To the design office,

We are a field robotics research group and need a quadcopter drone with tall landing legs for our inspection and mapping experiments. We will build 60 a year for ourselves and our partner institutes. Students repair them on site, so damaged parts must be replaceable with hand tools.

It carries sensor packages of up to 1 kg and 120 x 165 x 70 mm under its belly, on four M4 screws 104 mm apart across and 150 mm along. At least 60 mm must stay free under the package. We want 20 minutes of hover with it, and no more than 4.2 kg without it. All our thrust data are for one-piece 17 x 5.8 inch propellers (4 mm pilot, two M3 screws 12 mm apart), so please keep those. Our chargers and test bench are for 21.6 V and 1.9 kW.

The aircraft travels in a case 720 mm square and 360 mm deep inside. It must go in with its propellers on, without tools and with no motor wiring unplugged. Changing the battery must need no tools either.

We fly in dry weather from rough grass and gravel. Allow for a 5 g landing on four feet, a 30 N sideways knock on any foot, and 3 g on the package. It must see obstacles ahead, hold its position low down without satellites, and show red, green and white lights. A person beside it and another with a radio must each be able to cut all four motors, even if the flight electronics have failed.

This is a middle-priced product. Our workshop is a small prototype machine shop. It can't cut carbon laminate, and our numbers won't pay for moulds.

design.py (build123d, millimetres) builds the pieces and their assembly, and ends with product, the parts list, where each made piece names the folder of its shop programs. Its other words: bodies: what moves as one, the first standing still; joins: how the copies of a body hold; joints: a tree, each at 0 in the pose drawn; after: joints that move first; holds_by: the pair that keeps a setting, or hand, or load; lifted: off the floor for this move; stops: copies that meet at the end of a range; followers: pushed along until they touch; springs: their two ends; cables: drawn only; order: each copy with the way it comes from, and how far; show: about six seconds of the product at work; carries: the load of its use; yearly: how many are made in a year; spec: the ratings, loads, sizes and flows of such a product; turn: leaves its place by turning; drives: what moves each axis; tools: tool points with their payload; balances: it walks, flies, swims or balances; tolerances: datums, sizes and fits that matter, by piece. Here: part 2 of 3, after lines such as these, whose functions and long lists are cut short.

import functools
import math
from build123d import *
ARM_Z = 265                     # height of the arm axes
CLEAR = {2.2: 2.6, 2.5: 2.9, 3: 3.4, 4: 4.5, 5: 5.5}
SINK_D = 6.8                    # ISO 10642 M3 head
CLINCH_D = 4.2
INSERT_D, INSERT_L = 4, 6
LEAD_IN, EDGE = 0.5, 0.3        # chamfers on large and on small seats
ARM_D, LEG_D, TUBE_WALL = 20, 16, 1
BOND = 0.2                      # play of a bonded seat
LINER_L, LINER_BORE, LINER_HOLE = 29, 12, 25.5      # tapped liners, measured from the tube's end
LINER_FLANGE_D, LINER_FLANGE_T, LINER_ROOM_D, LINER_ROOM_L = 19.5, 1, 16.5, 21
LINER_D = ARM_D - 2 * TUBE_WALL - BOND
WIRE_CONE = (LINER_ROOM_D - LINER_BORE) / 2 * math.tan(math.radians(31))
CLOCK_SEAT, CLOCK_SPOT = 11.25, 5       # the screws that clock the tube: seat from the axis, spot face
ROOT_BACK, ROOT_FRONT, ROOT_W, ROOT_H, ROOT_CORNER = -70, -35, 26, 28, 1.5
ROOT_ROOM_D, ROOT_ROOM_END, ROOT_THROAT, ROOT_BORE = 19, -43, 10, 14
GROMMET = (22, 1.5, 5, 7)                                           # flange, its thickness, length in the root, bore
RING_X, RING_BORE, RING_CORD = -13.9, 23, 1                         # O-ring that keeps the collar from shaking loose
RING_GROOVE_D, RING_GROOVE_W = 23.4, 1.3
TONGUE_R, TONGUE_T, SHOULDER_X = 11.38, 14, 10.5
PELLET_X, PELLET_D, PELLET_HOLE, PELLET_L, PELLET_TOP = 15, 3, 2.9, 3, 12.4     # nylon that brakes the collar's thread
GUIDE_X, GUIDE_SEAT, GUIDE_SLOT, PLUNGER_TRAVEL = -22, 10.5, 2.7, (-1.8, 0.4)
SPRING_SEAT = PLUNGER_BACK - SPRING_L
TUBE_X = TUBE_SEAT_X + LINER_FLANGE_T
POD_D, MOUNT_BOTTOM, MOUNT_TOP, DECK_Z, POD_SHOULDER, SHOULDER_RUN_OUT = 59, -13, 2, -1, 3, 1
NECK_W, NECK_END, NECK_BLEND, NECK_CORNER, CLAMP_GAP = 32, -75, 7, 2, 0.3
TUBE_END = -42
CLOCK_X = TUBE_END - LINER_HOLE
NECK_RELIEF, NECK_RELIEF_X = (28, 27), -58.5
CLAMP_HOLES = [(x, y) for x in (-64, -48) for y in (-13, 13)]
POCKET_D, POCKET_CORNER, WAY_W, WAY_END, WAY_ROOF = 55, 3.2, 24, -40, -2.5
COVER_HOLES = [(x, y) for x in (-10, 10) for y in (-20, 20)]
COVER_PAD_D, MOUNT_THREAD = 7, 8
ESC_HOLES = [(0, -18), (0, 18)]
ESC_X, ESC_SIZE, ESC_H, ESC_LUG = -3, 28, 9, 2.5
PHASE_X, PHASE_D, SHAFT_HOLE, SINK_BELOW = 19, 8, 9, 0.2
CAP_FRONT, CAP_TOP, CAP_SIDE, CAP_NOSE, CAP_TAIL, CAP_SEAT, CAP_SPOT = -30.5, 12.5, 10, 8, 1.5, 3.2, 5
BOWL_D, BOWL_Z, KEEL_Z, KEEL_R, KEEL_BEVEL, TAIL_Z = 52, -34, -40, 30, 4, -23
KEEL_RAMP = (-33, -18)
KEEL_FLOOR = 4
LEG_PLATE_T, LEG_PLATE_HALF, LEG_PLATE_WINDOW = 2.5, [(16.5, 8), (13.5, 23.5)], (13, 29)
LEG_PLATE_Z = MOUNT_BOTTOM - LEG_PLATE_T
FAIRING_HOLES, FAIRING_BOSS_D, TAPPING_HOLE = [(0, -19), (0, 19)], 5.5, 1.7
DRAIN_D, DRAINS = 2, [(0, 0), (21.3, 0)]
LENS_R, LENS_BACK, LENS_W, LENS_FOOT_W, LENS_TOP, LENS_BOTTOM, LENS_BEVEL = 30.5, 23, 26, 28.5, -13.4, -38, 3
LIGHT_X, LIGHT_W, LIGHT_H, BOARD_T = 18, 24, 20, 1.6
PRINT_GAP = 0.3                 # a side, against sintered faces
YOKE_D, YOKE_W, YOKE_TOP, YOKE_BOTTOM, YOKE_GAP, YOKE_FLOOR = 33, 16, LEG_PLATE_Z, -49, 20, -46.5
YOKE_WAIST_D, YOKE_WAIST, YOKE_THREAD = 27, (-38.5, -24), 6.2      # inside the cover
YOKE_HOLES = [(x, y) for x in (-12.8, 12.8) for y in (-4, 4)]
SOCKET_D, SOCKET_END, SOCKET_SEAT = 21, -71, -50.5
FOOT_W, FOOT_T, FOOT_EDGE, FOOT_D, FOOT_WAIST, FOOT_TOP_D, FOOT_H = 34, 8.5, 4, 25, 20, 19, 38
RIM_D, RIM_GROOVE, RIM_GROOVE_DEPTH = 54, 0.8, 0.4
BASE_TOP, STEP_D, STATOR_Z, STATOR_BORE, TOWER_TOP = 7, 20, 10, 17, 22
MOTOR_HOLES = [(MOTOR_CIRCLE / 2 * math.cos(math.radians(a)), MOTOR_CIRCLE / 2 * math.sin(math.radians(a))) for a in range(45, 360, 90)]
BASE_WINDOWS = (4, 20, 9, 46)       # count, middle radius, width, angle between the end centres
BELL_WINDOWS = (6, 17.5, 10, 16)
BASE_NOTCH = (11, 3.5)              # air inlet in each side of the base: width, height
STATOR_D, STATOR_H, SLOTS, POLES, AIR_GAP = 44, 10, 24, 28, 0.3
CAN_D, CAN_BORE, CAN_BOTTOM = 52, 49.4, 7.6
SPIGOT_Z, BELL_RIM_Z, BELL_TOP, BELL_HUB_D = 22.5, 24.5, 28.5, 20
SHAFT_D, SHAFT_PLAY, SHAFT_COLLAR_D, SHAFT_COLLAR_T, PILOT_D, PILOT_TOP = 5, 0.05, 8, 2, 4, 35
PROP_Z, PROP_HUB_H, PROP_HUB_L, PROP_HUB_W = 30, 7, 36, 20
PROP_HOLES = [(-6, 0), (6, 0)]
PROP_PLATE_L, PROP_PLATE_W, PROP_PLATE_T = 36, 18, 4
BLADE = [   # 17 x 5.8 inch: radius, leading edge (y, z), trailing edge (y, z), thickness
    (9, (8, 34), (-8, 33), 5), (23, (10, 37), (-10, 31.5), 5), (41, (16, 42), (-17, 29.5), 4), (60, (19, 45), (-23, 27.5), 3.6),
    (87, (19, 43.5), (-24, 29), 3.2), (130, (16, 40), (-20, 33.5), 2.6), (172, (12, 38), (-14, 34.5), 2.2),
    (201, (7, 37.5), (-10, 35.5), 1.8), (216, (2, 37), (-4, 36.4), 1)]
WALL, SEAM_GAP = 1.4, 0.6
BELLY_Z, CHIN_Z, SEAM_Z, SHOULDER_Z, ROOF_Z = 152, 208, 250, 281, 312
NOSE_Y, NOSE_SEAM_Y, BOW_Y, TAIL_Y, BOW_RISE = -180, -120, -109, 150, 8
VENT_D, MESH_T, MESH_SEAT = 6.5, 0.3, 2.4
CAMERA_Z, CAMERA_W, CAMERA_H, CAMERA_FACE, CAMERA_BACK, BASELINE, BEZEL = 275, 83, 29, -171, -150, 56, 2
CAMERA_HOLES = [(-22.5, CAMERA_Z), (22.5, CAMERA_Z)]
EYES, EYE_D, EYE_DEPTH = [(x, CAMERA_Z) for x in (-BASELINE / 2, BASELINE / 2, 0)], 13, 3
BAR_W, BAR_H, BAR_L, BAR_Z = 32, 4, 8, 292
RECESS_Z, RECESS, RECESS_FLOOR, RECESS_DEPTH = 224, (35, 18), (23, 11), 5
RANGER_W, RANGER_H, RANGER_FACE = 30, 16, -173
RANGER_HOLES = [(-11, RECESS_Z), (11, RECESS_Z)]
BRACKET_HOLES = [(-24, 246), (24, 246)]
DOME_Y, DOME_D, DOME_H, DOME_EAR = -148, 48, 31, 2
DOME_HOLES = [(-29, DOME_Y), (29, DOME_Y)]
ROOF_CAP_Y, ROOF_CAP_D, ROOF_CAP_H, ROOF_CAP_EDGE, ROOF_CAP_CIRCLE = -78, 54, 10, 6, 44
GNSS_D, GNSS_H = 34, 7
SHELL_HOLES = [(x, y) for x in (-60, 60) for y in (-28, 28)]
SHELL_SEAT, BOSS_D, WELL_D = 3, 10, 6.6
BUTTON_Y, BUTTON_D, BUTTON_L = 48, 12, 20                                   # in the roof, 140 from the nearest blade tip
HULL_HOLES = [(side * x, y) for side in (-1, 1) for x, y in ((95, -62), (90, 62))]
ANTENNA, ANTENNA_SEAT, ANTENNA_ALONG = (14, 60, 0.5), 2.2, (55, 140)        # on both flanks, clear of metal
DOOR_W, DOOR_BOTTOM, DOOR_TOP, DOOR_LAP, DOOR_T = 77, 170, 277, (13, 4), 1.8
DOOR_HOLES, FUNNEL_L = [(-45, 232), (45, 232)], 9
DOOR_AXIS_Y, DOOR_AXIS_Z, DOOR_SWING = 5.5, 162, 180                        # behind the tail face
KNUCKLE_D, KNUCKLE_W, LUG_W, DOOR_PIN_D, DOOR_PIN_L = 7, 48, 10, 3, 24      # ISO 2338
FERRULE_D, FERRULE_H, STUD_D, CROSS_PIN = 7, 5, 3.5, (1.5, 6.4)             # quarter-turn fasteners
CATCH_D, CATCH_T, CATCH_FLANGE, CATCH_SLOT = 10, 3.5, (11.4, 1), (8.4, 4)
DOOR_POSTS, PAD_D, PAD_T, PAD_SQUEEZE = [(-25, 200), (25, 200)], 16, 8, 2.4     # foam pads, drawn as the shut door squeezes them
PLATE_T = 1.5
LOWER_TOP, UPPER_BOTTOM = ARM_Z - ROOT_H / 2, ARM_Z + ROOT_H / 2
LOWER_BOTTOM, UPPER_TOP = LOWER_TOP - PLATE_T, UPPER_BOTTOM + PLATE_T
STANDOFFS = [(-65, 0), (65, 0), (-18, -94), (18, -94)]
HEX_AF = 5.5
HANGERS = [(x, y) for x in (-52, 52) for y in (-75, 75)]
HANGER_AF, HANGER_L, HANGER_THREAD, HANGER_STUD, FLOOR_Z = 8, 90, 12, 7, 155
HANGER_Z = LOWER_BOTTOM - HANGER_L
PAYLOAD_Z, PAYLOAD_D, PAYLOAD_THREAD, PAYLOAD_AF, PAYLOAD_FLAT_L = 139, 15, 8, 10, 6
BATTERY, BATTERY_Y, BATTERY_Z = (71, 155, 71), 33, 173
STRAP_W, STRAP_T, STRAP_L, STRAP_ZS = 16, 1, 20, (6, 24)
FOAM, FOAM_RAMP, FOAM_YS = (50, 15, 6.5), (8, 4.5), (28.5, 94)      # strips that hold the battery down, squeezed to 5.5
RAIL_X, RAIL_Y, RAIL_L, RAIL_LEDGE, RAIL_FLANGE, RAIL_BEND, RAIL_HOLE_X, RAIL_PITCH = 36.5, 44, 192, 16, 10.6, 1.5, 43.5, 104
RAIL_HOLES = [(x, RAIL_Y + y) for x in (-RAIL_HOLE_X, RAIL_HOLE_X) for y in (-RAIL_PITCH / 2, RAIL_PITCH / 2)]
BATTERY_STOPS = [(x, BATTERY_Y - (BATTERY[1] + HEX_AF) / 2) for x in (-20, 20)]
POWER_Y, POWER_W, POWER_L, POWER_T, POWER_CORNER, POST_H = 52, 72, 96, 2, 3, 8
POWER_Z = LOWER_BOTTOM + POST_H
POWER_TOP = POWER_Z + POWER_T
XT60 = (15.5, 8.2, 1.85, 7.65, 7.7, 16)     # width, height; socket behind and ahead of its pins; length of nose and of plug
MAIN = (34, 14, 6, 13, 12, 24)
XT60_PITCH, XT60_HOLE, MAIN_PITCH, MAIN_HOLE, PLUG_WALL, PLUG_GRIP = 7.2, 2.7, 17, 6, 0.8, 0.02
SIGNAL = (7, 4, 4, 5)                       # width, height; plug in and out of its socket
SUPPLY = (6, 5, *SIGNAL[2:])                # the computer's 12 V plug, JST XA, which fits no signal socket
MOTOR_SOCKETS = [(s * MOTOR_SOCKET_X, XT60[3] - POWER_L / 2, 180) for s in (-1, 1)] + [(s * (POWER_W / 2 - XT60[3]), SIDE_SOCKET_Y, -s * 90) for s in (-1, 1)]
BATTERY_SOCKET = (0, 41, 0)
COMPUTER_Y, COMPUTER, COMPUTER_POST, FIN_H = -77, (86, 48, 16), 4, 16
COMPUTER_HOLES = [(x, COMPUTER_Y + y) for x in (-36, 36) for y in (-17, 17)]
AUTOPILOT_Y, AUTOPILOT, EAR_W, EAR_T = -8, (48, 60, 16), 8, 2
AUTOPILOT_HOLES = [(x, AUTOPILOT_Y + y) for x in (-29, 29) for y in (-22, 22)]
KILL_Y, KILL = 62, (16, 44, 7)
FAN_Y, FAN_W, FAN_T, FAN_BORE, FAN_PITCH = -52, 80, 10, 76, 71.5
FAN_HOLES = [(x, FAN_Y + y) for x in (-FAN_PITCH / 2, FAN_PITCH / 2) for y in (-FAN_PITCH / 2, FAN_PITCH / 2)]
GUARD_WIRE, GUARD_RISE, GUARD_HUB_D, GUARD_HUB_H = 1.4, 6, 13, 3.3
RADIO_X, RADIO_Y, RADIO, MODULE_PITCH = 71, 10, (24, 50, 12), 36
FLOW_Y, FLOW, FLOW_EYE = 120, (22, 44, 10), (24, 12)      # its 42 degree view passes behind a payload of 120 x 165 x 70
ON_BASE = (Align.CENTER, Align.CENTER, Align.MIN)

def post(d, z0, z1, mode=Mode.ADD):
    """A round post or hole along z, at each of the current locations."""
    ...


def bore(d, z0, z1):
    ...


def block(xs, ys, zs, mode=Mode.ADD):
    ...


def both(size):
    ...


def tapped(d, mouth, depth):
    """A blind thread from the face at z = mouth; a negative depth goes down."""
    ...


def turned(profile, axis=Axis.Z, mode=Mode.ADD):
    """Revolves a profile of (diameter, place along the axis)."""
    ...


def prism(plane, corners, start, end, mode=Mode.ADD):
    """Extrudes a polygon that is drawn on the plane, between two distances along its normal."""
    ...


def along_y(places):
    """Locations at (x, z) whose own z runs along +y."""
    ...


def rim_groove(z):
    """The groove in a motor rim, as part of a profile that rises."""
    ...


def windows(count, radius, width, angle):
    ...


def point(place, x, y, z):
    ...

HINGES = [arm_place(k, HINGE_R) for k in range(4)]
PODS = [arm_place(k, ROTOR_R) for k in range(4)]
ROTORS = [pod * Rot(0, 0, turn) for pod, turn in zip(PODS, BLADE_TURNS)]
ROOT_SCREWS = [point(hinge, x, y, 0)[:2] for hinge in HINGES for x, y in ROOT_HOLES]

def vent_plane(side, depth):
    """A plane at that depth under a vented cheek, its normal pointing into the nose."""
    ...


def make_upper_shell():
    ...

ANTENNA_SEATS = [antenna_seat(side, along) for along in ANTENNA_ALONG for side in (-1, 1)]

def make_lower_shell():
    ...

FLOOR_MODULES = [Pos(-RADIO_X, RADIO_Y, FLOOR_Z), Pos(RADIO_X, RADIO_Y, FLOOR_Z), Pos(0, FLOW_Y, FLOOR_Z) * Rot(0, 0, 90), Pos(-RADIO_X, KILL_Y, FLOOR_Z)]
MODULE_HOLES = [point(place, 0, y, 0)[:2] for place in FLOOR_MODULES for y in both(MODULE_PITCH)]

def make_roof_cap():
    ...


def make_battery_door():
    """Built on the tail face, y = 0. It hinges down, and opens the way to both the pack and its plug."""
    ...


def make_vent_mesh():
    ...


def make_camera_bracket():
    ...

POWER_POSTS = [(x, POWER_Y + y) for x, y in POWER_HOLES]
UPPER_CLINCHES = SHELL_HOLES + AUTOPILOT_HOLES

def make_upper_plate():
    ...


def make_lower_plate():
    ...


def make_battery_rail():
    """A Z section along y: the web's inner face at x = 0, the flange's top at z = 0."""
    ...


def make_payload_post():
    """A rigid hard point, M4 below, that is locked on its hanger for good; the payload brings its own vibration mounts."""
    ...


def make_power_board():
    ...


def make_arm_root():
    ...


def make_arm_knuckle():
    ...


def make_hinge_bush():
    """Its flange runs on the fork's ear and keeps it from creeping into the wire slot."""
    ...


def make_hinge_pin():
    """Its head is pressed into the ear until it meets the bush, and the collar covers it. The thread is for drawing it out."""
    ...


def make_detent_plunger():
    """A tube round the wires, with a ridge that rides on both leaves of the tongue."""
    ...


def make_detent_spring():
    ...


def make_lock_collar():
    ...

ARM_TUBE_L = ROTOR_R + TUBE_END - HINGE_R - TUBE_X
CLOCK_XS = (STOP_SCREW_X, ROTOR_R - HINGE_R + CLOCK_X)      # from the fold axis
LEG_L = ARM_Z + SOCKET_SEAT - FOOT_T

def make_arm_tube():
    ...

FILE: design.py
def make_tube_liner():
    """Its flange stops it at the tube's end, x = 0; a waxed screw through the tube's hole holds it in line while the epoxy sets."""
    with BuildPart() as p:
        turned([(LINER_ROOM_D, -LINER_FLANGE_T), (LINER_FLANGE_D, -LINER_FLANGE_T), (LINER_FLANGE_D, 0), (LINER_D, 0), (LINER_D, LINER_L - EDGE), (LINER_D - 2 * EDGE, LINER_L),
                (LINER_BORE + 2 * LEAD_IN, LINER_L), (LINER_BORE, LINER_L - LEAD_IN), (LINER_BORE, LINER_ROOM_L + WIRE_CONE), (LINER_ROOM_D, LINER_ROOM_L)], Axis.X)
        with Locations((LINER_HOLE, 0)):
            bore(2.5, -LINER_D, 0)
    return p.part


# ---- Pod
def mount_outline():
    with BuildSketch() as plan:
        Circle(POD_D / 2)
        Rectangle(-NECK_END, NECK_W, align=(Align.MAX, Align.CENTER))
        fillet([v for v in plan.vertices() if NECK_END < v.X < 0 and abs(v.Y) > 1], NECK_BLEND)
        fillet(plan.vertices().group_by(Axis.X)[0], NECK_CORNER)
    return plan.sketch


def mount_pocket():
    """Room for the speed controller, between four screw pads."""
    with BuildSketch() as plan:
        Circle(POCKET_D / 2)
        with Locations(*[Pos(x, y) * Rot(0, 0, math.degrees(math.atan2(y, x))) * Pos(5, 0) for x, y in COVER_HOLES]):
            SlotCenterToCenter(10, COVER_PAD_D, mode=Mode.SUBTRACT)
        fillet([v for v in plan.vertices() if abs(v.Y) > 1 and math.hypot(v.X, v.Y) > POCKET_D / 2 - 0.01], POCKET_CORNER)
    return plan.sketch


def mount_way():
    """The wire way from the tube to the pocket."""
    with BuildSketch() as plan:
        with Locations((WAY_END / 2, 0)):
            RectangleRounded(-WAY_END, WAY_W, POCKET_CORNER)
    return plan.sketch


def tube_channel():
    """The seat of the arm tube, which stops in its round end."""
    with BuildSketch() as section:
        with BuildLine():
            Polyline((TUBE_END + ARM_D / 2, 0), (NECK_END - 1, 0), (NECK_END - 1, ARM_D / 2), (TUBE_END, ARM_D / 2))
            RadiusArc((TUBE_END, ARM_D / 2), (TUBE_END + ARM_D / 2, 0), ARM_D / 2)
        make_face()
    revolve(section.sketch, Axis.X, mode=Mode.SUBTRACT)


def make_motor_mount():
    with BuildPart() as p:
        extrude(Pos(0, 0, MOUNT_BOTTOM) * mount_outline(), -CLAMP_GAP - MOUNT_BOTTOM, dir=(0, 0, 1))
        post(POD_D, -CLAMP_GAP, MOUNT_TOP)
        with BuildSketch(Plane.XZ) as shoulder:
            with Locations(((POD_D + SHOULDER_RUN_OUT) / 2, MOUNT_TOP - POD_SHOULDER)):
                Rectangle(2 * POD_SHOULDER + SHOULDER_RUN_OUT, POD_SHOULDER + 1, align=(Align.CENTER, Align.MIN))
                with GridLocations(2 * POD_SHOULDER + SHOULDER_RUN_OUT, 0, 2, 1):
                    Circle(POD_SHOULDER, mode=Mode.SUBTRACT)
        revolve(shoulder.sketch, Axis.Z, mode=Mode.SUBTRACT)
        extrude(Pos(0, 0, MOUNT_BOTTOM) * mount_pocket(), DECK_Z - MOUNT_BOTTOM, dir=(0, 0, 1), mode=Mode.SUBTRACT)
        extrude(Pos(0, 0, MOUNT_BOTTOM) * mount_way(), WAY_ROOF - MOUNT_BOTTOM, dir=(0, 0, 1), mode=Mode.SUBTRACT)
        tube_channel()
        bore(SHAFT_HOLE, DECK_Z, MOUNT_TOP)
        with Locations((PHASE_X, 0)):
            bore(PHASE_D, DECK_Z, MOUNT_TOP)
        chamfer([edge for edge in p.edges().filter_by(GeomType.CIRCLE) if math.isclose(edge.radius, PHASE_D / 2)], LEAD_IN)
        with BuildSketch(Plane.XY.offset(MOUNT_BOTTOM)):
            with Locations((NECK_RELIEF_X, 0)):
                RectangleRounded(*NECK_RELIEF, POCKET_CORNER)
        extrude(amount=-CLOCK_SEAT - MOUNT_BOTTOM, mode=Mode.SUBTRACT)
        with Locations((CLOCK_X, 0)):
            bore(CLEAR[2.5], MOUNT_BOTTOM, 0)
        with Locations(*[Location((x, y, DECK_Z), (180, 0, 0)) for x, y in MOTOR_HOLES]):
            CounterSinkHole(CLEAR[3] / 2, SINK_D / 2 + SINK_BELOW, MOUNT_TOP - DECK_Z, 90)
        with Locations(*ESC_HOLES):
            bore(2.5, DECK_Z, MOUNT_TOP)
        with Locations(*COVER_HOLES):
            tapped(2.5, MOUNT_BOTTOM, MOUNT_THREAD)
        with Locations(*CLAMP_HOLES):
            tapped(2.5, -CLAMP_GAP, -MOUNT_THREAD)
    return p.part


def make_clamp_cap():
    half = NECK_W / 2
    with BuildPart() as p:
        prism(Plane.YZ, [(-half, CLAMP_GAP), (half, CLAMP_GAP), (half, CAP_TOP - CAP_SIDE), (half - CAP_SIDE, CAP_TOP), (CAP_SIDE - half, CAP_TOP), (-half, CAP_TOP - CAP_SIDE)],
              NECK_END, CAP_FRONT)
        prism(Plane.XZ, [(NECK_END, 0), (CAP_FRONT, 0), (CAP_FRONT, CAP_TOP - CAP_NOSE), (CAP_FRONT - CAP_NOSE, CAP_TOP), (NECK_END + CAP_TAIL, CAP_TOP), (NECK_END, CAP_TOP - CAP_TAIL)],
              -half, half, Mode.INTERSECT)
        tube_channel()
        with Locations(*CLAMP_HOLES):
            bore(CLEAR[2.5], 0, CAP_TOP)
            bore(CAP_SPOT, CAP_SEAT, CAP_TOP)
    return p.part


def lens_outline(gap=0):
    """A dovetail with a round face."""
    with BuildSketch() as plan:
        flare = (LENS_FOOT_W - LENS_W) / 2 / (math.sqrt(LENS_R ** 2 - LENS_W ** 2 / 4) - LENS_BACK)
        foot, tip = LENS_FOOT_W / 2 + gap * 1.5, LENS_FOOT_W / 2 + gap * 1.5 - 10 * flare
        Polygon((LENS_BACK - gap, -foot), (LENS_BACK - gap + 10, -tip), (LENS_BACK - gap + 10, tip), (LENS_BACK - gap, foot), align=None)
        Circle(LENS_R + gap, mode=Mode.INTERSECT)
    return plan.sketch


def make_light_lens():
    with BuildPart() as p:
        extrude(Pos(0, 0, LENS_BOTTOM) * lens_outline(), LENS_TOP - LENS_BOTTOM, dir=(0, 0, 1))
        turned([(2 * (LENS_R - LENS_BEVEL), LENS_BOTTOM), (2 * LENS_R + 2, LENS_BOTTOM), (2 * LENS_R + 2, LENS_BOTTOM + LENS_BEVEL + 1)], mode=Mode.SUBTRACT)
    return p.part


def make_pod_cover():
    """A fairing only: the leg's yoke passes through it."""
    top, floor, half = MOUNT_BOTTOM, KEEL_Z + KEEL_FLOOR, NECK_W / 2
    with BuildPart() as p:
        # keel, round at its outer end, and the bowl under the motor
        turned([(0, KEEL_Z), (2 * (KEEL_R - KEEL_BEVEL), KEEL_Z), (2 * KEEL_R, KEEL_Z + KEEL_BEVEL), (2 * KEEL_R, top), (0, top)])
        block((0, KEEL_R + 1), both(NECK_W), (KEEL_Z, top), Mode.INTERSECT)
        prism(Plane.XZ, [(0, top), (NECK_END, top), (NECK_END, TAIL_Z + KEEL_BEVEL), (NECK_END + KEEL_BEVEL, TAIL_Z), (KEEL_RAMP[0], TAIL_Z), (KEEL_RAMP[1], KEEL_Z), (0, KEEL_Z)], -half, half)
        turned([(0, BOWL_Z), (BOWL_D - 2, BOWL_Z), (BOWL_D + 0.3, BOWL_Z + 1), (POD_D, top), (0, top)])
        with BuildPart(mode=Mode.SUBTRACT):
            turned([(0, BOWL_Z + WALL), (BOWL_D - 2 * WALL, BOWL_Z + WALL), (POD_D - 2 * WALL, top), (0, top)])
            block((LIGHT_X - WALL, POD_D), both(POD_D), (KEEL_Z, top), Mode.SUBTRACT)
            prism(Plane.XZ, [(LIGHT_X - WALL, top), (NECK_END + WALL, top), (NECK_END + WALL, TAIL_Z + KEEL_BEVEL + 0.6), (NECK_END + KEEL_BEVEL + 0.6, TAIL_Z + WALL),
                             (KEEL_RAMP[0] + 0.7, TAIL_Z + WALL), (KEEL_RAMP[1] + 0.7, KEEL_Z + WALL), (LIGHT_X - WALL, KEEL_Z + WALL)], WALL - half, half - WALL)
        # bosses that hang it on the leg plate, holes for the plate's own screws, and two tabs that locate it in the mount
        with Locations(*FAIRING_HOLES):
            post(FAIRING_BOSS_D, BOWL_Z + 1, LEG_PLATE_Z)
            bore(TAPPING_HOLE, LEG_PLATE_Z - 9, LEG_PLATE_Z)
        with Locations(*COVER_HOLES):
            bore(CLOCK_SPOT, KEEL_Z, top)
        for side in (1, -1):
            prism(Plane.YZ, [(side * y, top + z) for y, z in ((25.2, 2), (26.3, 2), (27, 1), (27, -0.2), (28.6, -0.2), (27.6, -6), (25.2, -3))], -3, 3)
        # dovetail of the lens, slot of the light board
        extrude(Pos(0, 0, LENS_BOTTOM) * lens_outline(PRINT_GAP), top - LENS_BOTTOM, dir=(0, 0, 1), mode=Mode.SUBTRACT)
        block((0, LENS_BACK), both(LIGHT_W - 3), (floor, top), Mode.SUBTRACT)
        block((LIGHT_X, LIGHT_X + BOARD_T + 2 * PRINT_GAP), both(LIGHT_W + 2 * PRINT_GAP), (floor, top), Mode.SUBTRACT)
        # slots of the yoke's cheeks, and drains
        with BuildSketch(Plane.XY.offset(KEEL_Z)):
            Circle(YOKE_D / 2 + PRINT_GAP)
            Rectangle(2 * YOKE_D, YOKE_W + 2 * PRINT_GAP, mode=Mode.INTERSECT)
            Rectangle(YOKE_GAP - 2 * PRINT_GAP, YOKE_D, mode=Mode.SUBTRACT)
        extrude(amount=top - KEEL_Z, mode=Mode.SUBTRACT)
        with Locations(*DRAINS):
            bore(DRAIN_D, KEEL_Z, floor)
    return p.part


def make_leg_plate():
    """Joins the leg's yoke to the four pads of the motor mount, metal on metal."""
    half = [(x, -y) for x, y in LEG_PLATE_HALF[::-1]] + LEG_PLATE_HALF
    with BuildPart() as p:
        with BuildSketch() as plate:
            Polygon(*half, *[(-x, -y) for x, y in half], align=None)
            Rectangle(*LEG_PLATE_WINDOW, mode=Mode.SUBTRACT)
            fillet(plate.vertices(), 3)
            for d, places in ((CLEAR[2.5], YOKE_HOLES + COVER_HOLES), (CLEAR[2.2], FAIRING_HOLES)):
                with Locations(*places):
                    Circle(d / 2, mode=Mode.SUBTRACT)
        extrude(amount=LEG_PLATE_T)
    return p.part


def make_light_board():
    with BuildPart() as p:
        with BuildSketch():
            RectangleRounded(LIGHT_W, LIGHT_H, 1)
        extrude(amount=BOARD_T)
    return p.part


# ---- Leg
def yoke_waist():
    """As part of a profile that rises."""
    (low, high), slope = YOKE_WAIST, (YOKE_D - YOKE_WAIST_D) / 2
    return [(YOKE_D, low), (YOKE_WAIST_D, low + slope), (YOKE_WAIST_D, high - slope), (YOKE_D, high)]


def make_leg_socket():
    seat = LEG_D + BOND
    with BuildPart() as p:
        turned([(0, YOKE_BOTTOM), (YOKE_D, YOKE_BOTTOM), *yoke_waist(), (YOKE_D, YOKE_TOP), (0, YOKE_TOP)])
        block(both(2 * YOKE_D), both(YOKE_W), (YOKE_BOTTOM, YOKE_TOP), Mode.INTERSECT)
        block(both(YOKE_GAP), both(YOKE_D), (YOKE_FLOOR, YOKE_TOP), Mode.SUBTRACT)
        turned([(0, SOCKET_SEAT), (seat, SOCKET_SEAT), (seat, SOCKET_END + LEAD_IN), (seat + 2 * LEAD_IN, SOCKET_END), (SOCKET_D - 2 * LEAD_IN, SOCKET_END),
                (SOCKET_D, SOCKET_END + LEAD_IN), (SOCKET_D, YOKE_BOTTOM), (0, YOKE_BOTTOM)])
        with Locations(*YOKE_HOLES):
            tapped(2.5, YOKE_TOP, -YOKE_THREAD)
    return p.part


def make_leg_tube():
    with BuildPart() as p:
        post(LEG_D, 0, LEG_L)
        bore(LEG_D - 2 * TUBE_WALL, 0, LEG_L)
    return p.part


def make_foot():
    seat = LEG_D + 2 * BOND
    with BuildPart() as p:
        Box(FOOT_W, FOOT_W, FOOT_T, align=ON_BASE)
        fillet(p.edges().group_by(Axis.Z)[-1], FOOT_EDGE)
        with GridLocations(13, 13, 2, 2):
            block(both(10), both(10), (0, FOOT_T - FOOT_EDGE), Mode.SUBTRACT)   # tread pockets
        turned([(FOOT_D, FOOT_WAIST), (FOOT_D, FOOT_T), (seat, FOOT_T), (seat, FOOT_H - EDGE), (seat + 2 * EDGE, FOOT_H), (FOOT_TOP_D, FOOT_H)])
    return p.part


# ---- Motor
def make_motor_base():
    """Its two ball bearings are left undrawn"""
    with BuildPart() as p:
        turned([(SHAFT_D + SHAFT_PLAY, MOUNT_TOP), (RIM_D - 2 * EDGE, MOUNT_TOP), (RIM_D, MOUNT_TOP + EDGE), *rim_groove((MOUNT_TOP + BASE_TOP) / 2), (RIM_D, BASE_TOP),
                (STEP_D, BASE_TOP), (STEP_D, STATOR_Z), (STATOR_BORE, STATOR_Z), (STATOR_BORE, TOWER_TOP), (SHAFT_D + SHAFT_PLAY, TOWER_TOP)])
        extrude(windows(*BASE_WINDOWS), BASE_TOP, dir=(0, 0, 1), mode=Mode.SUBTRACT)
        with PolarLocations(0, 2, 90):
            block((BASE_WINDOWS[1], RIM_D), both(BASE_NOTCH[0]), (MOUNT_TOP, MOUNT_TOP + BASE_NOTCH[1]), Mode.SUBTRACT)
        with Locations(*MOTOR_HOLES):
            bore(3, MOUNT_TOP, BASE_TOP)
    return p.part


def make_motor_bell():
    hub = TOWER_TOP + SHAFT_PLAY
    with BuildPart() as p:
        turned([(SHAFT_D, hub), (SHAFT_COLLAR_D, hub), (SHAFT_COLLAR_D, SPIGOT_Z), (CAN_BORE, SPIGOT_Z), (CAN_BORE, BELL_RIM_Z), (RIM_D, BELL_RIM_Z),
                *rim_groove((BELL_RIM_Z + BELL_TOP) / 2), (RIM_D, BELL_TOP - LEAD_IN), (RIM_D - 2 * LEAD_IN, BELL_TOP), (BELL_HUB_D, BELL_TOP), (BELL_HUB_D, PROP_Z), (SHAFT_D, PROP_Z)])
        extrude(windows(*BELL_WINDOWS), PROP_Z, dir=(0, 0, 1), mode=Mode.SUBTRACT)
        with Locations(*PROP_HOLES):
            bore(3, SPIGOT_Z, PROP_Z)
    return p.part


def make_motor_shaft():
    pilot, collar = PILOT_D - SHAFT_PLAY, MOUNT_TOP - SHAFT_PLAY
    with BuildPart() as p:
        turned([(0, collar - SHAFT_COLLAR_T), (SHAFT_COLLAR_D, collar - SHAFT_COLLAR_T), (SHAFT_COLLAR_D, collar), (SHAFT_D, collar), (SHAFT_D, PROP_Z), (pilot, PROP_Z),
                (pilot, PILOT_TOP - LEAD_IN), (pilot - 2 * LEAD_IN, PILOT_TOP), (0, PILOT_TOP)])
    return p.part


def make_stator():
    """Laminated stack with a coil on each tooth."""
    z0, z1 = STATOR_Z, STATOR_Z + STATOR_H
    with BuildPart() as p:
        with BuildSketch(Plane.XY.offset(z0)):
            Circle(STATOR_D / 2)
            with PolarLocations(STATOR_D / 2 - 4, SLOTS, 180 / SLOTS):
                Rectangle(10, 0.8, mode=Mode.SUBTRACT)
            Circle(STATOR_BORE / 2, mode=Mode.SUBTRACT)
        extrude(amount=STATOR_H)
        with PolarLocations(STATOR_D / 2 - 4.6, SLOTS):
            block(both(6.4), both(2.6), (z0 - 1.8, z1 + 1.8))
    return p.part


def make_magnet_ring():
    with BuildPart() as p:
        post(CAN_D, CAN_BOTTOM, BELL_RIM_Z)
        bore(CAN_BORE, CAN_BOTTOM, BELL_RIM_Z)
        with PolarLocations(STATOR_D / 2 + AIR_GAP, POLES):
            block((0, 2.6), both(4), (STATOR_Z - 0.5, STATOR_Z + STATOR_H + 0.5))
    return p.part


def make_propeller(hand):
    """hand 1 turns anticlockwise seen from above, -1 clockwise."""
    with BuildPart() as blade:
        for r, lead, trail, thick in BLADE:
            nose, tail = Vector(hand * lead[0], lead[1]), Vector(hand * trail[0], trail[1])
            chord = tail - nose
            up = Vector(chord.Y, -chord.X).normalized() * hand * thick
            at = lambda along, high: nose + chord * along + up * high
            with BuildSketch(Plane.YZ.offset(r)):
                with BuildLine():
                    Spline(at(1, 0.08), at(0.65, 0.5), at(0.3, 0.65), at(0.06, 0.38), at(0, 0), at(0.06, -0.27), at(0.3, -0.35), at(0.65, -0.2), at(1, -0.08))
                    Line(at(1, -0.08), at(1, 0.08))
                make_face()
        loft()
    with BuildPart() as p:
        with BuildSketch(Plane.XY.offset(PROP_Z)):
            SlotOverall(PROP_HUB_L, PROP_HUB_W)
        extrude(amount=PROP_HUB_H)
        with PolarLocations(0, 2):
            add(blade.part)
        block(both(PROP_HUB_L + 0.6), both(2 * PROP_HUB_W), (PROP_Z + PROP_HUB_H, PROP_Z + 2 * PROP_HUB_H), Mode.SUBTRACT)
        bore(PILOT_D, PROP_Z, PROP_Z + PROP_HUB_H)
        with Locations(*PROP_HOLES):
            bore(3.1, PROP_Z, PROP_Z + PROP_HUB_H)
    return p.part


def make_propeller_plate():
    with BuildPart() as p:
        with BuildSketch():
            SlotOverall(PROP_PLATE_L, PROP_PLATE_W)
        extrude(amount=PROP_PLATE_T)
        with Locations(*[(x, y, PROP_PLATE_T) for x, y in PROP_HOLES]):
            CounterSinkHole(CLEAR[3] / 2, SINK_D / 2, PROP_PLATE_T, 90)
    return p.part


# ---- Standard parts
def make_screw(kind, d, length):
    """ISO 4762 cap, ISO 7380 button, ISO 10642 countersunk or tapping pan head; the shank points to -z."""
    tip = 0.12 * d
    shank = [(0, -length), (d - 2 * tip, -length), (d, tip - length)]
    head, high = {"cap": {2.5: (4.5, 2.5), 3: (5.5, 3)}, "button": {2.5: (4.7, 1.4), 3: (5.7, 1.65), 5: (9.5, 2.75)}, "sunk": {3: (6.72, 0)}, "pan": {2.2: (4.2, 1.8)}}[kind][d]
    with BuildPart() as p:
        if kind == "sunk":
            turned([*shank, (d, (d - head) / 2), (head, 0), (0, 0)])
        elif kind == "cap":
            turned([*shank, (d, 0), (head, 0), (head, 0.9 * high), (head - 0.2 * high, high), (0, high)])
        else:
            turned([*shank, (d, 0), (head, 0), (head, 0.15 * high), (0.9 * head, 0.4 * high), (0.5 * head, high), (0, high)])
        with BuildSketch(Plane.XY.offset(high)):
            RegularPolygon((0.8 if kind == "cap" else 0.62) * d / 2, 6, major_radius=False)
        extrude(amount=-0.4 * d, mode=Mode.SUBTRACT)
    return p.part


def make_hexagon(across, d, high, depth=None):
    """A nut, or with a depth a standoff that is tapped at both ends."""
    with BuildPart() as p:
        with BuildSketch():
            RegularPolygon(across / 2, 6, major_radius=False)
        extrude(amount=high)
        bore(d, 0, depth or high)
        if depth:
            bore(d, high - depth, high)
    return p.part


def make_ring(outside, inside, z0, z1):
    """Inserts, clinch standoffs, pellets and pads."""
    with BuildPart() as p:
        post(outside, z0, z1)
        if inside:
            bore(inside, z0, z1)
    return p.part


def make_clinch_nut():
    with BuildPart() as p:
        turned([(3, -0.9), (CLINCH_D, -0.9), (CLINCH_D, 0), (6.3, 0), (6.3, 1.5), (3, 1.5)])
    return p.part


def make_lock_nut():
    with BuildPart() as p:
        add(make_hexagon(HEX_AF, 3, 2.4))
        turned([(3, 2.4), (5.2, 2.4), (4.4, 4), (3, 4)])
    return p.part


def make_o_ring():
    """As it is stretched into its groove."""
    with BuildPart() as p:
        Torus((RING_GROOVE_D + RING_CORD) / 2, RING_CORD / 2)
    return p.part


def make_grommet():
    """Grips the arm's sleeved wires, so that folding doesn't pull on their plugs."""
    flange, thick, length, hole = GROMMET
    with BuildPart() as p:
        turned([(hole, -thick), (flange, -thick), (flange, 0), (ROOT_ROOM_D + 0.4, 0), (ROOT_ROOM_D + 0.4, length - 1), (ROOT_ROOM_D - 1, length),
                (ROOT_ROOM_D - 4, length), (ROOT_ROOM_D - 4, 0.5), (hole, 0.5)], Axis.X)
    return p.part


def make_foam_strip():
    """Hangs from z = 0, with a ramp toward the hatch."""
    (front, back), thick, (run, rise) = both(FOAM[1]), FOAM[2], FOAM_RAMP
    with BuildPart() as p:
        prism(Plane.YZ, [(front, 0), (front, -thick), (back - run, -thick), (back, rise - thick), (back, 0)], *both(FOAM[0]))
    return p.part


def make_hanger():
    """A hexagon standoff with a stud below."""
    with BuildPart() as p:
        with BuildSketch():
            RegularPolygon(HANGER_AF / 2, 6, major_radius=False, rotation=30)
        extrude(amount=HANGER_L)
        post(5, -HANGER_STUD, 0)
        bore(5, HANGER_L - HANGER_THREAD, HANGER_L)
    return p.part


def make_door_pin():
    with BuildPart() as p:
        post(DOOR_PIN_D, 0, DOOR_PIN_L)
        chamfer(p.edges().filter_by(GeomType.CIRCLE), EDGE)
    return p.part


def make_door_stud():
    """Captive in its ferrule, and drawn locked. The spring that draws its cross pin into the catch's notch is left undrawn"""
    thick, long = CROSS_PIN
    pin_z = -DOOR_T - CATCH_T - thick / 2
    with BuildPart() as p:
        turned([(0, pin_z - thick), (STUD_D - 1, pin_z - thick), (STUD_D, pin_z - thick + 0.5), (STUD_D, FERRULE_H), (9, FERRULE_H), (9, FERRULE_H + 1.5), (0, FERRULE_H + 1.5)])
        with Locations(Location((0, 0, pin_z), (0, 90, 0))):
            Cylinder(thick / 2, long)
        with BuildSketch(Plane.XZ):
            with Locations((0, FERRULE_H + 4.5)):
                RectangleRounded(18, 7, 2.5)
        extrude(amount=0.8, both=True)
    return p.part


def make_stud_catch():
    """The tail face is z = 0; the flange bears inside the hull."""
    flange, thick = CATCH_FLANGE
    with BuildPart() as p:
        post(CATCH_D, -CATCH_T, 0)
        post(flange, -CATCH_T, thick - CATCH_T)
        with BuildSketch():
            SlotOverall(*CATCH_SLOT, 90)
        extrude(amount=-CATCH_T, mode=Mode.SUBTRACT)
    return p.part


def make_stud_ferrule():
    with BuildPart() as p:
        turned([(STUD_D + 0.1, -DOOR_T), (FERRULE_D, -DOOR_T), (FERRULE_D, 0), (10, 0), (10, FERRULE_H), (STUD_D + 0.1, FERRULE_H)])
    return p.part


# ---- Bought units, by their outsides
def case(size, z=0, corner=3):
    with BuildSketch(Plane.XY.offset(z)) as plan:
        RectangleRounded(size[0], size[1], corner)
    extrude(plan.sketch, size[2], dir=(0, 0, 1))


def make_speed_controller():
    with BuildPart() as p:
        with Locations((ESC_X, 0, DECK_Z - ESC_H / 2)):
            Box(ESC_SIZE, ESC_SIZE, ESC_H)
        with BuildSketch(Plane.XY.offset(DECK_Z)):
            SlotCenterToCenter(2 * ESC_HOLES[1][1], 7, 90)
        extrude(amount=-ESC_LUG)
        with Locations(*ESC_HOLES):
            bore(CLEAR[2.5], DECK_Z - ESC_LUG, DECK_Z)
    return p.part


def keyed(size, inset, start, end, mode=Mode.ADD):
    """The section of an XT connector, bevelled on one side so that it mates one way only; it runs along y."""
    half, low, high, bevel = size[0] / 2 - inset, inset, size[1] - inset, size[1] / 4 - inset / 2
    prism(Plane.XZ, [(half, low), (half, high), (bevel - half, high), (-half, high - bevel), (-half, low + bevel), (bevel - half, low)], -start, -end, mode)


def make_connector(size, plug):
    """Either half, about the pins of the socket. An XT60's nose is on its socket, the battery connector's on its plug."""
    behind, mouth, nose, length = size[2:]
    on_socket = size == XT60
    pitch, hole = (XT60_PITCH, XT60_HOLE) if on_socket else (MAIN_PITCH, MAIN_HOLE)
    with BuildPart() as p:
        keyed(size, 0, *((mouth, mouth + length) if plug else (-behind, mouth)))
        hollow = plug == on_socket
        keyed(size, PLUG_WALL + PLUG_GRIP * hollow, mouth, mouth + (nose if on_socket else -nose), Mode.SUBTRACT if hollow else Mode.ADD)
        if not plug:
            with GridLocations(pitch, 0, 2, 1):
                post(hole - 0.2, -POWER_T - 1, 0)
    return p.part


def make_signal_plug(inset=0, size=SIGNAL):
    """Keyed, and centred on the mouth of its socket; y points out."""
    with BuildPart() as p:
        keyed(size, inset, -size[2], size[3])
    return Pos(0, 0, -size[1] / 2) * p.part


def make_supply_plug(inset=0):
    return make_signal_plug(inset, SUPPLY)


# Sockets of the flight controller and of the computer, in their own coordinates
AUTOPILOT_PORTS = {name: Rot(0, 0, angle) * Pos(x, AUTOPILOT[0 if angle % 180 else 1] / 2, AUTOPILOT[2] / 2) for name, angle, x in (
    ("arm 1", 180, -18), ("satellite", 180, -9), ("computer", 180, 0), ("status", 180, 9), ("arm 4", 180, 18), ("arm 2", 0, 18), ("arm 3", 0, -18), ("power", 0, -9), ("control", -90, 0))}

COMPUTER_PORTS = {
    **{name: Pos(x, -COMPUTER[1] / 2, -COMPUTER_POST - COMPUTER[2] / 2) * Rot(0, 0, 180) for name, x in zip(("video", "dome", "depth", "range", "flow", "fan"), range(-30, 31, 12))},
    "controller": Pos(0, 11, -COMPUTER_POST) * Rot(90, 0, 0)}
SUPPLY_PORT = Pos(10, 0, -COMPUTER_POST) * Rot(90, 0, 0)


def make_battery():
    with BuildPart() as p:
        Box(*BATTERY, align=ON_BASE)
        fillet(p.edges().filter_by(Axis.Y), 6)
        chamfer(p.faces().filter_by(Plane.XZ).edges(), 3)
        # webbing loop to draw it out by
        back, (low, high) = BATTERY[1] / 2, STRAP_ZS
        block(both(STRAP_W), (back, back + STRAP_L), (low, high))
        block(both(STRAP_W), (back, back + STRAP_L - STRAP_T), (low + STRAP_T, high - STRAP_T), Mode.SUBTRACT)
    return p.part


def make_computer():
    """Hangs from z = 0 on four tapped posts, with its fins along the air stream."""
    under = -COMPUTER_POST - COMPUTER[2]
    with BuildPart() as p:
        case(COMPUTER, under)
        with GridLocations(6, 0, 12, 1):
            block(both(1.2), both(COMPUTER[1]), (under - FIN_H, under))
        with Locations(*[(x, y - COMPUTER_Y) for x, y in COMPUTER_HOLES]):
            post(6, -COMPUTER_POST, 0)
            bore(3, -6, 0)
        add([port * make_signal_plug(PLUG_GRIP) for port in COMPUTER_PORTS.values()], mode=Mode.SUBTRACT)
        add(SUPPLY_PORT * make_supply_plug(PLUG_GRIP), mode=Mode.SUBTRACT)
    return p.part


def make_autopilot():
    """Screwed down hard: its inertial units ride on a damped mass inside the case."""
    with BuildPart() as p:
        case(AUTOPILOT, corner=4)
        chamfer(p.edges().group_by(Axis.Z)[-1], 1.5)
        with BuildSketch():
            with Locations(*[(0, y - AUTOPILOT_Y) for _, y in AUTOPILOT_HOLES[:2]]):
                SlotCenterToCenter(2 * AUTOPILOT_HOLES[2][0], EAR_W)
        extrude(amount=EAR_T)
        with Locations(*[(x, y - AUTOPILOT_Y) for x, y in AUTOPILOT_HOLES]):
            bore(CLEAR[3], 0, EAR_T)
        add([port * make_signal_plug(PLUG_GRIP) for port in AUTOPILOT_PORTS.values()], mode=Mode.SUBTRACT)
    return p.part


def make_module(size, eye=None):
    """A cased radio or sensor."""
    with BuildPart() as p:
        case(size)
        if eye:
            with BuildSketch():
                SlotOverall(*eye, 90)
            extrude(amount=BELLY_Z - FLOOR_Z)
            with Locations((0, -6), (0, 6)):
                bore(8, BELLY_Z - FLOOR_Z, -2)
        with Locations(*[(0, y) for y in both(MODULE_PITCH)]):
            bore(3, 0, 6)
    return p.part


def make_antenna():
    with BuildPart() as p:
        Box(*ANTENNA, align=ON_BASE)
    return p.part


def make_depth_camera():
    with BuildPart() as p:
        with BuildSketch(Plane.XZ.offset(-CAMERA_BACK)):
            with Locations((0, CAMERA_Z)):
                SlotOverall(CAMERA_W, CAMERA_H)
        extrude(amount=CAMERA_BACK - CAMERA_FACE)
        chamfer(p.faces().sort_by(Axis.Y)[0].edges(), 0.8)
        with along_y(EYES):
            bore(EYE_D, CAMERA_FACE, CAMERA_FACE + EYE_DEPTH)
        with along_y(CAMERA_HOLES):
            bore(3, CAMERA_BACK - 6, CAMERA_BACK)
    return p.part


def make_camera_lens():
    with BuildPart() as p:
        turned([(0, 0), (EYE_D, 0), (EYE_D, EYE_DEPTH), (EYE_D - 2, EYE_DEPTH), (6, 1), (4, 1.6), (0, 1.8)])
    return p.part


def make_rangefinder():
    with BuildPart() as p:
        block(both(RANGER_W), (RANGER_FACE, CAMERA_BACK), (RECESS_Z - RANGER_H / 2, RECESS_Z + RANGER_H / 2))
        block(both(RECESS_FLOOR[0] - 1), (NOSE_Y + RECESS_DEPTH, RANGER_FACE), (RECESS_Z - RECESS_FLOOR[1] / 2 + 0.5, RECESS_Z + RECESS_FLOOR[1] / 2 - 0.5))
        with along_y(RANGER_HOLES):
            bore(3, CAMERA_BACK - 6, CAMERA_BACK)
    return p.part


def make_status_bar():
    with BuildPart() as p:
        block(both(BAR_W), (CAMERA_FACE - 1, CAMERA_FACE + BAR_L), (BAR_Z - BAR_H / 2, BAR_Z + BAR_H / 2))
    return p.part


def make_dome_camera():
    """Hangs from z = 0 and looks toward -y."""
    with BuildPart() as p:
        with Locations((0, 0, DOME_D / 2 - DOME_H)):
            Sphere(DOME_D / 2, arc_size2=0, align=(Align.CENTER, Align.CENTER, Align.MAX), rotation=(0, 0, 90))
        post(DOME_D, DOME_D / 2 - DOME_H, 0)
        with BuildSketch():
            SlotCenterToCenter(2 * DOME_HOLES[1][0], 9)
        extrude(amount=-DOME_EAR)
        with along_y([(0, -13)]):
            bore(18, -DOME_D, 4 - DOME_D / 2)
        with Locations(*[(x, 0) for x, _ in DOME_HOLES]):
            bore(CLEAR[3], -DOME_EAR, 0)
    return p.part


def make_fan():
    with BuildPart() as p:
        case((FAN_W, FAN_W, FAN_T), corner=4)
        bore(FAN_BORE, 0, FAN_T)
        post(28, 0, FAN_T - 1)
        with PolarLocations(0, 2, 45, 180):
            block(both(FAN_BORE + 1), both(3), (0, 1.5))
        with PolarLocations(25, 7):
            with Locations(Location((0, 0, FAN_T / 2 + 0.5), (28, 0, 0))):
                Box(23.5, 11, 0.9)
        with Locations(*[(x, y - FAN_Y) for x, y in FAN_HOLES]):
            bore(CLEAR[3], 0, FAN_T)
    return p.part


def make_fan_guard():
    """A wire dome under z = 0."""
    rim, eye, wire = FAN_W / 2, FAN_PITCH / math.sqrt(2), GUARD_WIRE
    sag = lambda r: -wire / 2 - GUARD_RISE * (1 - (r / rim) ** 2)
    with BuildPart() as spoke:
        line = [(r, sag(r)) for r in range(5, int(rim) + 1, 5)]
        prism(Plane.XZ, [(r, z + 0.5) for r, z in line] + [(r, z - 0.5) for r, z in line[::-1]], -0.5, 0.5)
    with BuildPart() as p:
        post(GUARD_HUB_D, sag(0) - GUARD_HUB_H, sag(0) + 1)
        with PolarLocations(0, 8):
            add(spoke.part)
        for r in (12.5, 22, 31.5, rim - 1):
            turned([(2 * r + wire * math.cos(a), sag(r) + wire / 2 * math.sin(a)) for a in (math.radians(22.5 + 45 * n) for n in range(8))])
        with PolarLocations(eye, 4, 45):
            block((rim - eye - 1, 0), both(2), (-wire, -0.1))
            post(7, -wire, 0)
            bore(CLEAR[3], -wire, 0)
    return p.part


def make_stop_button():
    """The panel's face is z = 0."""
    with BuildPart() as p:
        turned([(0, -BUTTON_L), (BUTTON_D - 2, -BUTTON_L), (BUTTON_D - 2, -10), (BUTTON_D, -10), (BUTTON_D, 0), (BUTTON_D + 3, 0), (BUTTON_D + 2, 1.5), (9, 1.5), (9, 3.5), (0, 3.5)])
    return p.part


# ---- Places
FLIP = Rot(180, 0, 0)
TO_TAIL, TO_NOSE = Rot(-90, 0, 0), Rot(90, 0, 0)
PAD_Y = BATTERY_Y + BATTERY[1] / 2 + PAD_T - PAD_SQUEEZE
AUTOPILOT_AT, COMPUTER_AT = Pos(0, AUTOPILOT_Y, UPPER_TOP), Pos(0, COMPUTER_Y, LOWER_BOTTOM)
SIGNAL_PLUGS = [unit_at * port for unit_at, ports in ((AUTOPILOT_AT, AUTOPILOT_PORTS), (COMPUTER_AT, COMPUTER_PORTS)) for port in ports.values()]
DOOR_PINS = [Pos(0, TAIL_Y + DOOR_AXIS_Y, DOOR_AXIS_Z) * Rot(0, turn, 0) * Pos(0, 0, KNUCKLE_W / 2 + PRINT_GAP + LUG_W - DOOR_PIN_L) for turn in (-90, 90)]
ROOF_CAP_SCREWS = [point(Pos(0, ROOF_CAP_Y, 0) * Rot(0, 0, a), ROOF_CAP_CIRCLE / 2, 0, 0)[:2] for a in (-90, 30, 150)]


def on(places, z, turn=Location()):
    return [Pos(x, y, z) * turn for x, y in places]


def facing(places, y, turn):
    return [Pos(x, y, z) * turn for x, z in places]


def each(frames, places):
    return [frame * place for frame in frames for place in places]


def on_board(x, y, angle):
    return Pos(x, POWER_Y + y, POWER_TOP) * Rot(0, 0, angle)


def mesh_place(side):
    seat = vent_plane(side, MESH_SEAT + MESH_T * (side > 0))
    return Location(Plane(seat.origin, seat.x_dir, -side * seat.z_dir))


if __name__ == "__main__":
    root, knuckle, bush, collar, pin, arm_tube = make_arm_root(), make_arm_knuckle(), make_hinge_bush(), make_lock_collar(), make_hinge_pin(), make_arm_tube()
    mount, cap, cover, lens, light, esc = make_motor_mount(), make_clamp_cap(), make_pod_cover(), make_light_lens(), make_light_board(), make_speed_controller()
    socket, leg, foot = make_leg_socket(), make_leg_tube(), make_foot()
    base, bell, shaft, stator, magnets = make_motor_base(), make_motor_bell(), make_motor_shaft(), make_stator(), make_magnet_ring()
    plunger, spring, pellet = make_detent_plunger(), make_detent_spring(), make_ring(PELLET_D, 0, 0, PELLET_L)
    left_prop, right_prop, prop_plate = make_propeller(1), make_propeller(-1), make_propeller_plate()
    rail, hanger, payload_post, mesh, eye = make_battery_rail(), make_hanger(), make_payload_post(), make_vent_mesh(), make_camera_lens()
    standoff, clinch, lock_nut = make_hexagon(HEX_AF, 3, ROOT_H, 8), make_clinch_nut(), make_lock_nut()
    insert, board_post, pad = make_ring(INSERT_D, 3, -INSERT_L, 0), make_ring(CLINCH_D, 3, 0, POST_H), make_ring(PAD_D, 0, PAD_SQUEEZE - PAD_T, 0)
    catch, door_pin, ferrule, stud = make_stud_catch(), make_door_pin(), make_stud_ferrule(), make_door_stud()
    button_3x6, button_3x8, button_3x20, button_5x10, button_8 = (make_screw("button", *size) for size in ((3, 6), (3, 8), (3, 20), (5, 10), (2.5, 8)))
    cap_5, cap_6, cap_8, cap_10 = (make_screw("cap", 2.5, length) for length in (5, 6, 8, 10))
    liner, leg_plate, grommet, foam, antenna = make_tube_liner(), make_leg_plate(), make_grommet(), make_foam_strip(), make_antenna()
    motor_socket, motor_plug, signal_plug, o_ring = make_connector(XT60, False), make_connector(XT60, True), make_signal_plug(), make_o_ring()
    sunk_8, sunk_16, tapping = make_screw("sunk", 3, 8), make_screw("sunk", 3, 16), make_screw("pan", 2.2, 9.5)
    assembly = Compound(children=[
        Pos(0, 0, LOWER_BOTTOM) * make_lower_plate(),  # Lower plate-1
        Pos(0, 0, UPPER_BOTTOM) * make_upper_plate(),  # Upper plate-1
        *[place * clinch for place in on(RAIL_HOLES, LOWER_TOP)],  # Rail nut
        *[place * clinch for place in on(UPPER_CLINCHES, UPPER_BOTTOM, FLIP)],  # Deck nut
        *[place * standoff for place in on(STANDOFFS, LOWER_TOP)],  # Standoff
        *[place * button_3x6 for place in on(ROOT_SCREWS + STANDOFFS, LOWER_BOTTOM, FLIP)],  # Lower frame screw
        *[place * button_3x6 for place in on(ROOT_SCREWS + STANDOFFS, UPPER_TOP)],  # Upper frame screw
        *[place * hanger for place in on(HANGERS, HANGER_Z)],  # Hanger
        *[place * payload_post for place in on(HANGERS, PAYLOAD_Z)],  # Payload post
        *[place * button_5x10 for place in on(HANGERS, LOWER_TOP)],  # Hanger screw
        *[Pos(0, RAIL_Y, LOWER_BOTTOM) * Rot(0, 0, a) * Pos(RAIL_X, 0, 0) * rail for a in (180, 0)],  # Battery rail
        *[place * button_3x6 for place in on(RAIL_HOLES, LOWER_BOTTOM - PLATE_T, FLIP)],  # Rail screw
        *[place * standoff for place in on(BATTERY_STOPS, LOWER_BOTTOM - ROOT_H)],  # Battery stop
        *[place * button_3x6 for place in on(BATTERY_STOPS, LOWER_TOP)],  # Battery stop screw
        *[Pos(0, y, LOWER_BOTTOM) * foam for y in FOAM_YS],  # Battery foam
        Pos(0, BATTERY_Y, BATTERY_Z) * make_battery(),  # Battery-1
        *[place * board_post for place in on(POWER_POSTS, LOWER_BOTTOM)],  # Board post
        Pos(0, POWER_Y, POWER_Z) * make_power_board(),  # Power board-1
        *[place * button_3x6 for place in on(POWER_POSTS, POWER_TOP)],  # Board screw
        *[on_board(*place) * motor_socket for place in MOTOR_SOCKETS],  # Motor socket
        *[on_board(*place) * motor_plug for place in MOTOR_SOCKETS],  # Motor plug
        on_board(*BATTERY_SOCKET) * make_connector(MAIN, False),  # Battery socket-1
        on_board(*BATTERY_SOCKET) * make_connector(MAIN, True),  # Battery plug-1
        COMPUTER_AT * make_computer(),  # Computer-1
        *[place * button_3x6 for place in on(COMPUTER_HOLES, LOWER_TOP)],  # Computer screw
        AUTOPILOT_AT * make_autopilot(),  # Flight controller-1
        *[place * button_3x6 for place in on(AUTOPILOT_HOLES, UPPER_TOP + EAR_T)],  # Controller screw
        *[place * signal_plug for place in SIGNAL_PLUGS],  # Signal plug
        COMPUTER_AT * SUPPLY_PORT * make_supply_plug(),  # Supply plug-1

        make_lower_shell(),  # Lower shell-1
        *[place * insert for place in on(HULL_HOLES, LOWER_BOTTOM)],  # Hull insert
        *[place * button_3x8 for place in on(HULL_HOLES, LOWER_TOP)],  # Hull screw
        Pos(0, FAN_Y, FLOOR_Z) * make_fan(),  # Fan-1
        Pos(0, FAN_Y, BELLY_Z) * make_fan_guard(),  # Fan guard-1
        *[place * button_3x20 for place in on(FAN_HOLES, BELLY_Z - GUARD_WIRE, FLIP)],  # Fan screw
        *[place * lock_nut for place in on(FAN_HOLES, FLOOR_Z + FAN_T)],  # Fan nut
        FLOOR_MODULES[0] * make_module(RADIO),  # Telemetry radio-1
        FLOOR_MODULES[1] * make_module(RADIO),  # Control receiver-1
        FLOOR_MODULES[2] * make_module(FLOW, FLOW_EYE),  # Flow sensor-1
        FLOOR_MODULES[3] * make_module(KILL),  # Cut-off receiver-1
        *[Location(seat) * antenna for seat in ANTENNA_SEATS[:2]],  # Video antenna
        *[Location(seat) * antenna for seat in ANTENNA_SEATS[2:]],  # Receiver antenna
        *[place * button_3x8 for place in on(MODULE_HOLES, BELLY_Z, FLIP)],  # Belly screw
        *[place * catch for place in facing(DOOR_HOLES, TAIL_Y, TO_TAIL)],  # Stud catch
        *[place * door_pin for place in DOOR_PINS],  # Door pin
        Pos(0, TAIL_Y, 0) * make_battery_door(),  # Battery door-1
        *[place * pad for place in facing(DOOR_POSTS, PAD_Y, TO_TAIL)],  # Battery pad
        *[place * ferrule for place in facing(DOOR_HOLES, TAIL_Y + DOOR_T, TO_TAIL)],  # Stud ferrule
        *[place * stud for place in facing(DOOR_HOLES, TAIL_Y + DOOR_T, TO_TAIL)],  # Door stud

        make_upper_shell(),  # Upper shell-1
        *[place * button_3x8 for place in on(SHELL_HOLES, UPPER_TOP + SHELL_SEAT)],  # Shell screw
        *[mesh_place(side) * mesh for side in (1, -1)],  # Vent mesh
        *[place * insert for place in facing(BRACKET_HOLES, CAMERA_BACK, TO_TAIL)],  # Bracket insert
        Pos(0, CAMERA_BACK + PLATE_T, 0) * TO_NOSE * make_camera_bracket(),  # Camera bracket-1
        make_depth_camera(),  # Depth camera-1
        *[place * eye for place in facing(EYES[:2], CAMERA_FACE + EYE_DEPTH, TO_NOSE)],  # Stereo lens
        *[place * eye for place in facing(EYES[2:], CAMERA_FACE + EYE_DEPTH, TO_NOSE)],  # Colour lens
        make_rangefinder(),  # Rangefinder-1
        *[place * button_3x6 for place in facing(CAMERA_HOLES + RANGER_HOLES, CAMERA_BACK + PLATE_T, TO_TAIL)],  # Camera screw
        *[place * button_3x6 for place in facing(BRACKET_HOLES, CAMERA_BACK + PLATE_T, TO_TAIL)],  # Bracket screw
        make_status_bar(),  # Status bar-1
        *[place * insert for place in on(DOME_HOLES, CHIN_Z, FLIP)],  # Dome insert
        Pos(0, DOME_Y, CHIN_Z) * make_dome_camera(),  # Dome camera-1
        *[place * button_3x8 for place in on(DOME_HOLES, CHIN_Z - DOME_EAR, FLIP)],  # Dome screw
        Pos(0, ROOF_CAP_Y, ROOF_Z) * make_ring(GNSS_D, 0, 0, GNSS_H),  # Satellite receiver-1
        Pos(0, ROOF_CAP_Y, ROOF_Z) * make_roof_cap(),  # Roof cap-1
        *[place * tapping for place in on(ROOF_CAP_SCREWS, ROOF_Z - SHELL_SEAT, FLIP)],  # Roof cap screw
        Pos(0, BUTTON_Y, ROOF_Z) * make_stop_button(),  # Stop button-1
        Pos(0, BUTTON_Y, ROOF_Z - SHELL_SEAT) * FLIP * make_hexagon(14, BUTTON_D, 2.5),  # Button nut-1

        *[hinge * root for hinge in HINGES],  # Arm root
        *[hinge * Pos(ROOT_BACK, 0, 0) * grommet for hinge in HINGES],  # Root grommet
        *[hinge * Pos(RING_X, 0, 0) * Rot(0, 90, 0) * o_ring for hinge in HINGES],  # Collar O-ring
        *[hinge * Pos(SPRING_SEAT, 0, 0) * Rot(0, 90, 0) * spring for hinge in HINGES],  # Detent spring
        *[hinge * plunger for hinge in HINGES],  # Detent plunger
        *[hinge * Pos(GUIDE_X, 0, -GUIDE_SEAT) * FLIP * cap_5 for hinge in HINGES],  # Guide screw
        *[place * pin for place in each(HINGES, [Location(), FLIP])],  # Hinge pin
        *[hinge * knuckle for hinge in HINGES],  # Arm knuckle
        *[place * bush for place in each(HINGES, [Pos(0, 0, TONGUE_T / 2) * FLIP, Pos(0, 0, -TONGUE_T / 2)])],  # Hinge bush
        *[hinge * Pos(PELLET_X, 0, -PELLET_TOP) * pellet for hinge in HINGES],  # Locking pellet
        *[hinge * collar for hinge in HINGES],  # Lock collar
        *[hinge * Pos(TUBE_X, 0, 0) * arm_tube for hinge in HINGES],  # Arm tube
        *[place * liner for place in each(HINGES, [Pos(TUBE_X, 0, 0), Pos(TUBE_X + ARM_TUBE_L, 0, 0) * Rot(0, 0, 180)])],  # Tube liner
        *[place * cap_5 for place in each(HINGES, on([(x, 0) for x in CLOCK_XS], -CLOCK_SEAT, FLIP))],  # Tube screw

        *[pod * mount for pod in PODS],  # Motor mount
        *[pod * cap for pod in PODS],  # Clamp cap
        *[place * cap_10 for place in each(PODS, on(CLAMP_HOLES, CAP_SEAT))],  # Clamp screw
        *[pod * esc for pod in PODS],  # Speed controller
        *[place * cap_6 for place in each(PODS, on(ESC_HOLES, DECK_Z - ESC_LUG, FLIP))],  # Speed controller screw
        *[pod * cover for pod in PODS],  # Pod cover
        *[place * cap_8 for place in each(PODS, on(COVER_HOLES, LEG_PLATE_Z, FLIP))],  # Cover screw
        *[pod * Location(Plane.YZ.offset(LIGHT_X)) * Pos(0, KEEL_Z + KEEL_FLOOR + LIGHT_H / 2) * light for pod in PODS],  # Light board
        PODS[0] * lens,  # Red lens-1
        *[pod * lens for pod in PODS[1:3]],  # White lens
        PODS[3] * lens,  # Green lens-1
        *[pod * socket for pod in PODS],  # Leg socket
        *[pod * Pos(0, 0, LEG_PLATE_Z) * leg_plate for pod in PODS],  # Leg plate
        *[place * button_8 for place in each(PODS, on(YOKE_HOLES, MOUNT_BOTTOM))],  # Leg screw
        *[place * tapping for place in each(PODS, on(FAIRING_HOLES, MOUNT_BOTTOM))],  # Fairing screw
        *[pod * Pos(0, 0, FOOT_T - ARM_Z) * leg for pod in PODS],  # Leg tube
        *[pod * Pos(0, 0, -ARM_Z) * foot for pod in PODS],  # Foot

        *[pod * base for pod in PODS],  # Motor base
        *[place * sunk_8 for place in each(PODS, on(MOTOR_HOLES, DECK_Z + SINK_BELOW + (SINK_D - 6.72) / 2, FLIP))],  # Motor screw
        *[pod * stator for pod in PODS],  # Stator
        *[pod * shaft for pod in PODS],  # Motor shaft
        *[rotor * bell for rotor in ROTORS],  # Motor bell
        *[pod * magnets for pod in PODS],  # Magnet ring
        *[rotor * left_prop for rotor in ROTORS[0::2]],  # Anticlockwise propeller
        *[rotor * right_prop for rotor in ROTORS[1::2]],  # Clockwise propeller
        *[rotor * Pos(0, 0, PROP_Z + PROP_HUB_H) * prop_plate for rotor in ROTORS],  # Propeller plate
        *[place * sunk_16 for place in each(ROTORS, on(PROP_HOLES, PROP_Z + PROP_HUB_H + PROP_PLATE_T - (SINK_D - 6.72) / 2))],  # Propeller screw
    ])


# ---- Product
def copies(name, count, k=0):
    """The k-th run of that many copies."""
    return [f"{name}-{k * count + n + 1}" for n in range(count)]


def made(name, material, finish, **more):
    return {name: {"folder": more.pop("folder", name.lower().replace(" ", "_")), "material": material, "finish": finish, **more}}
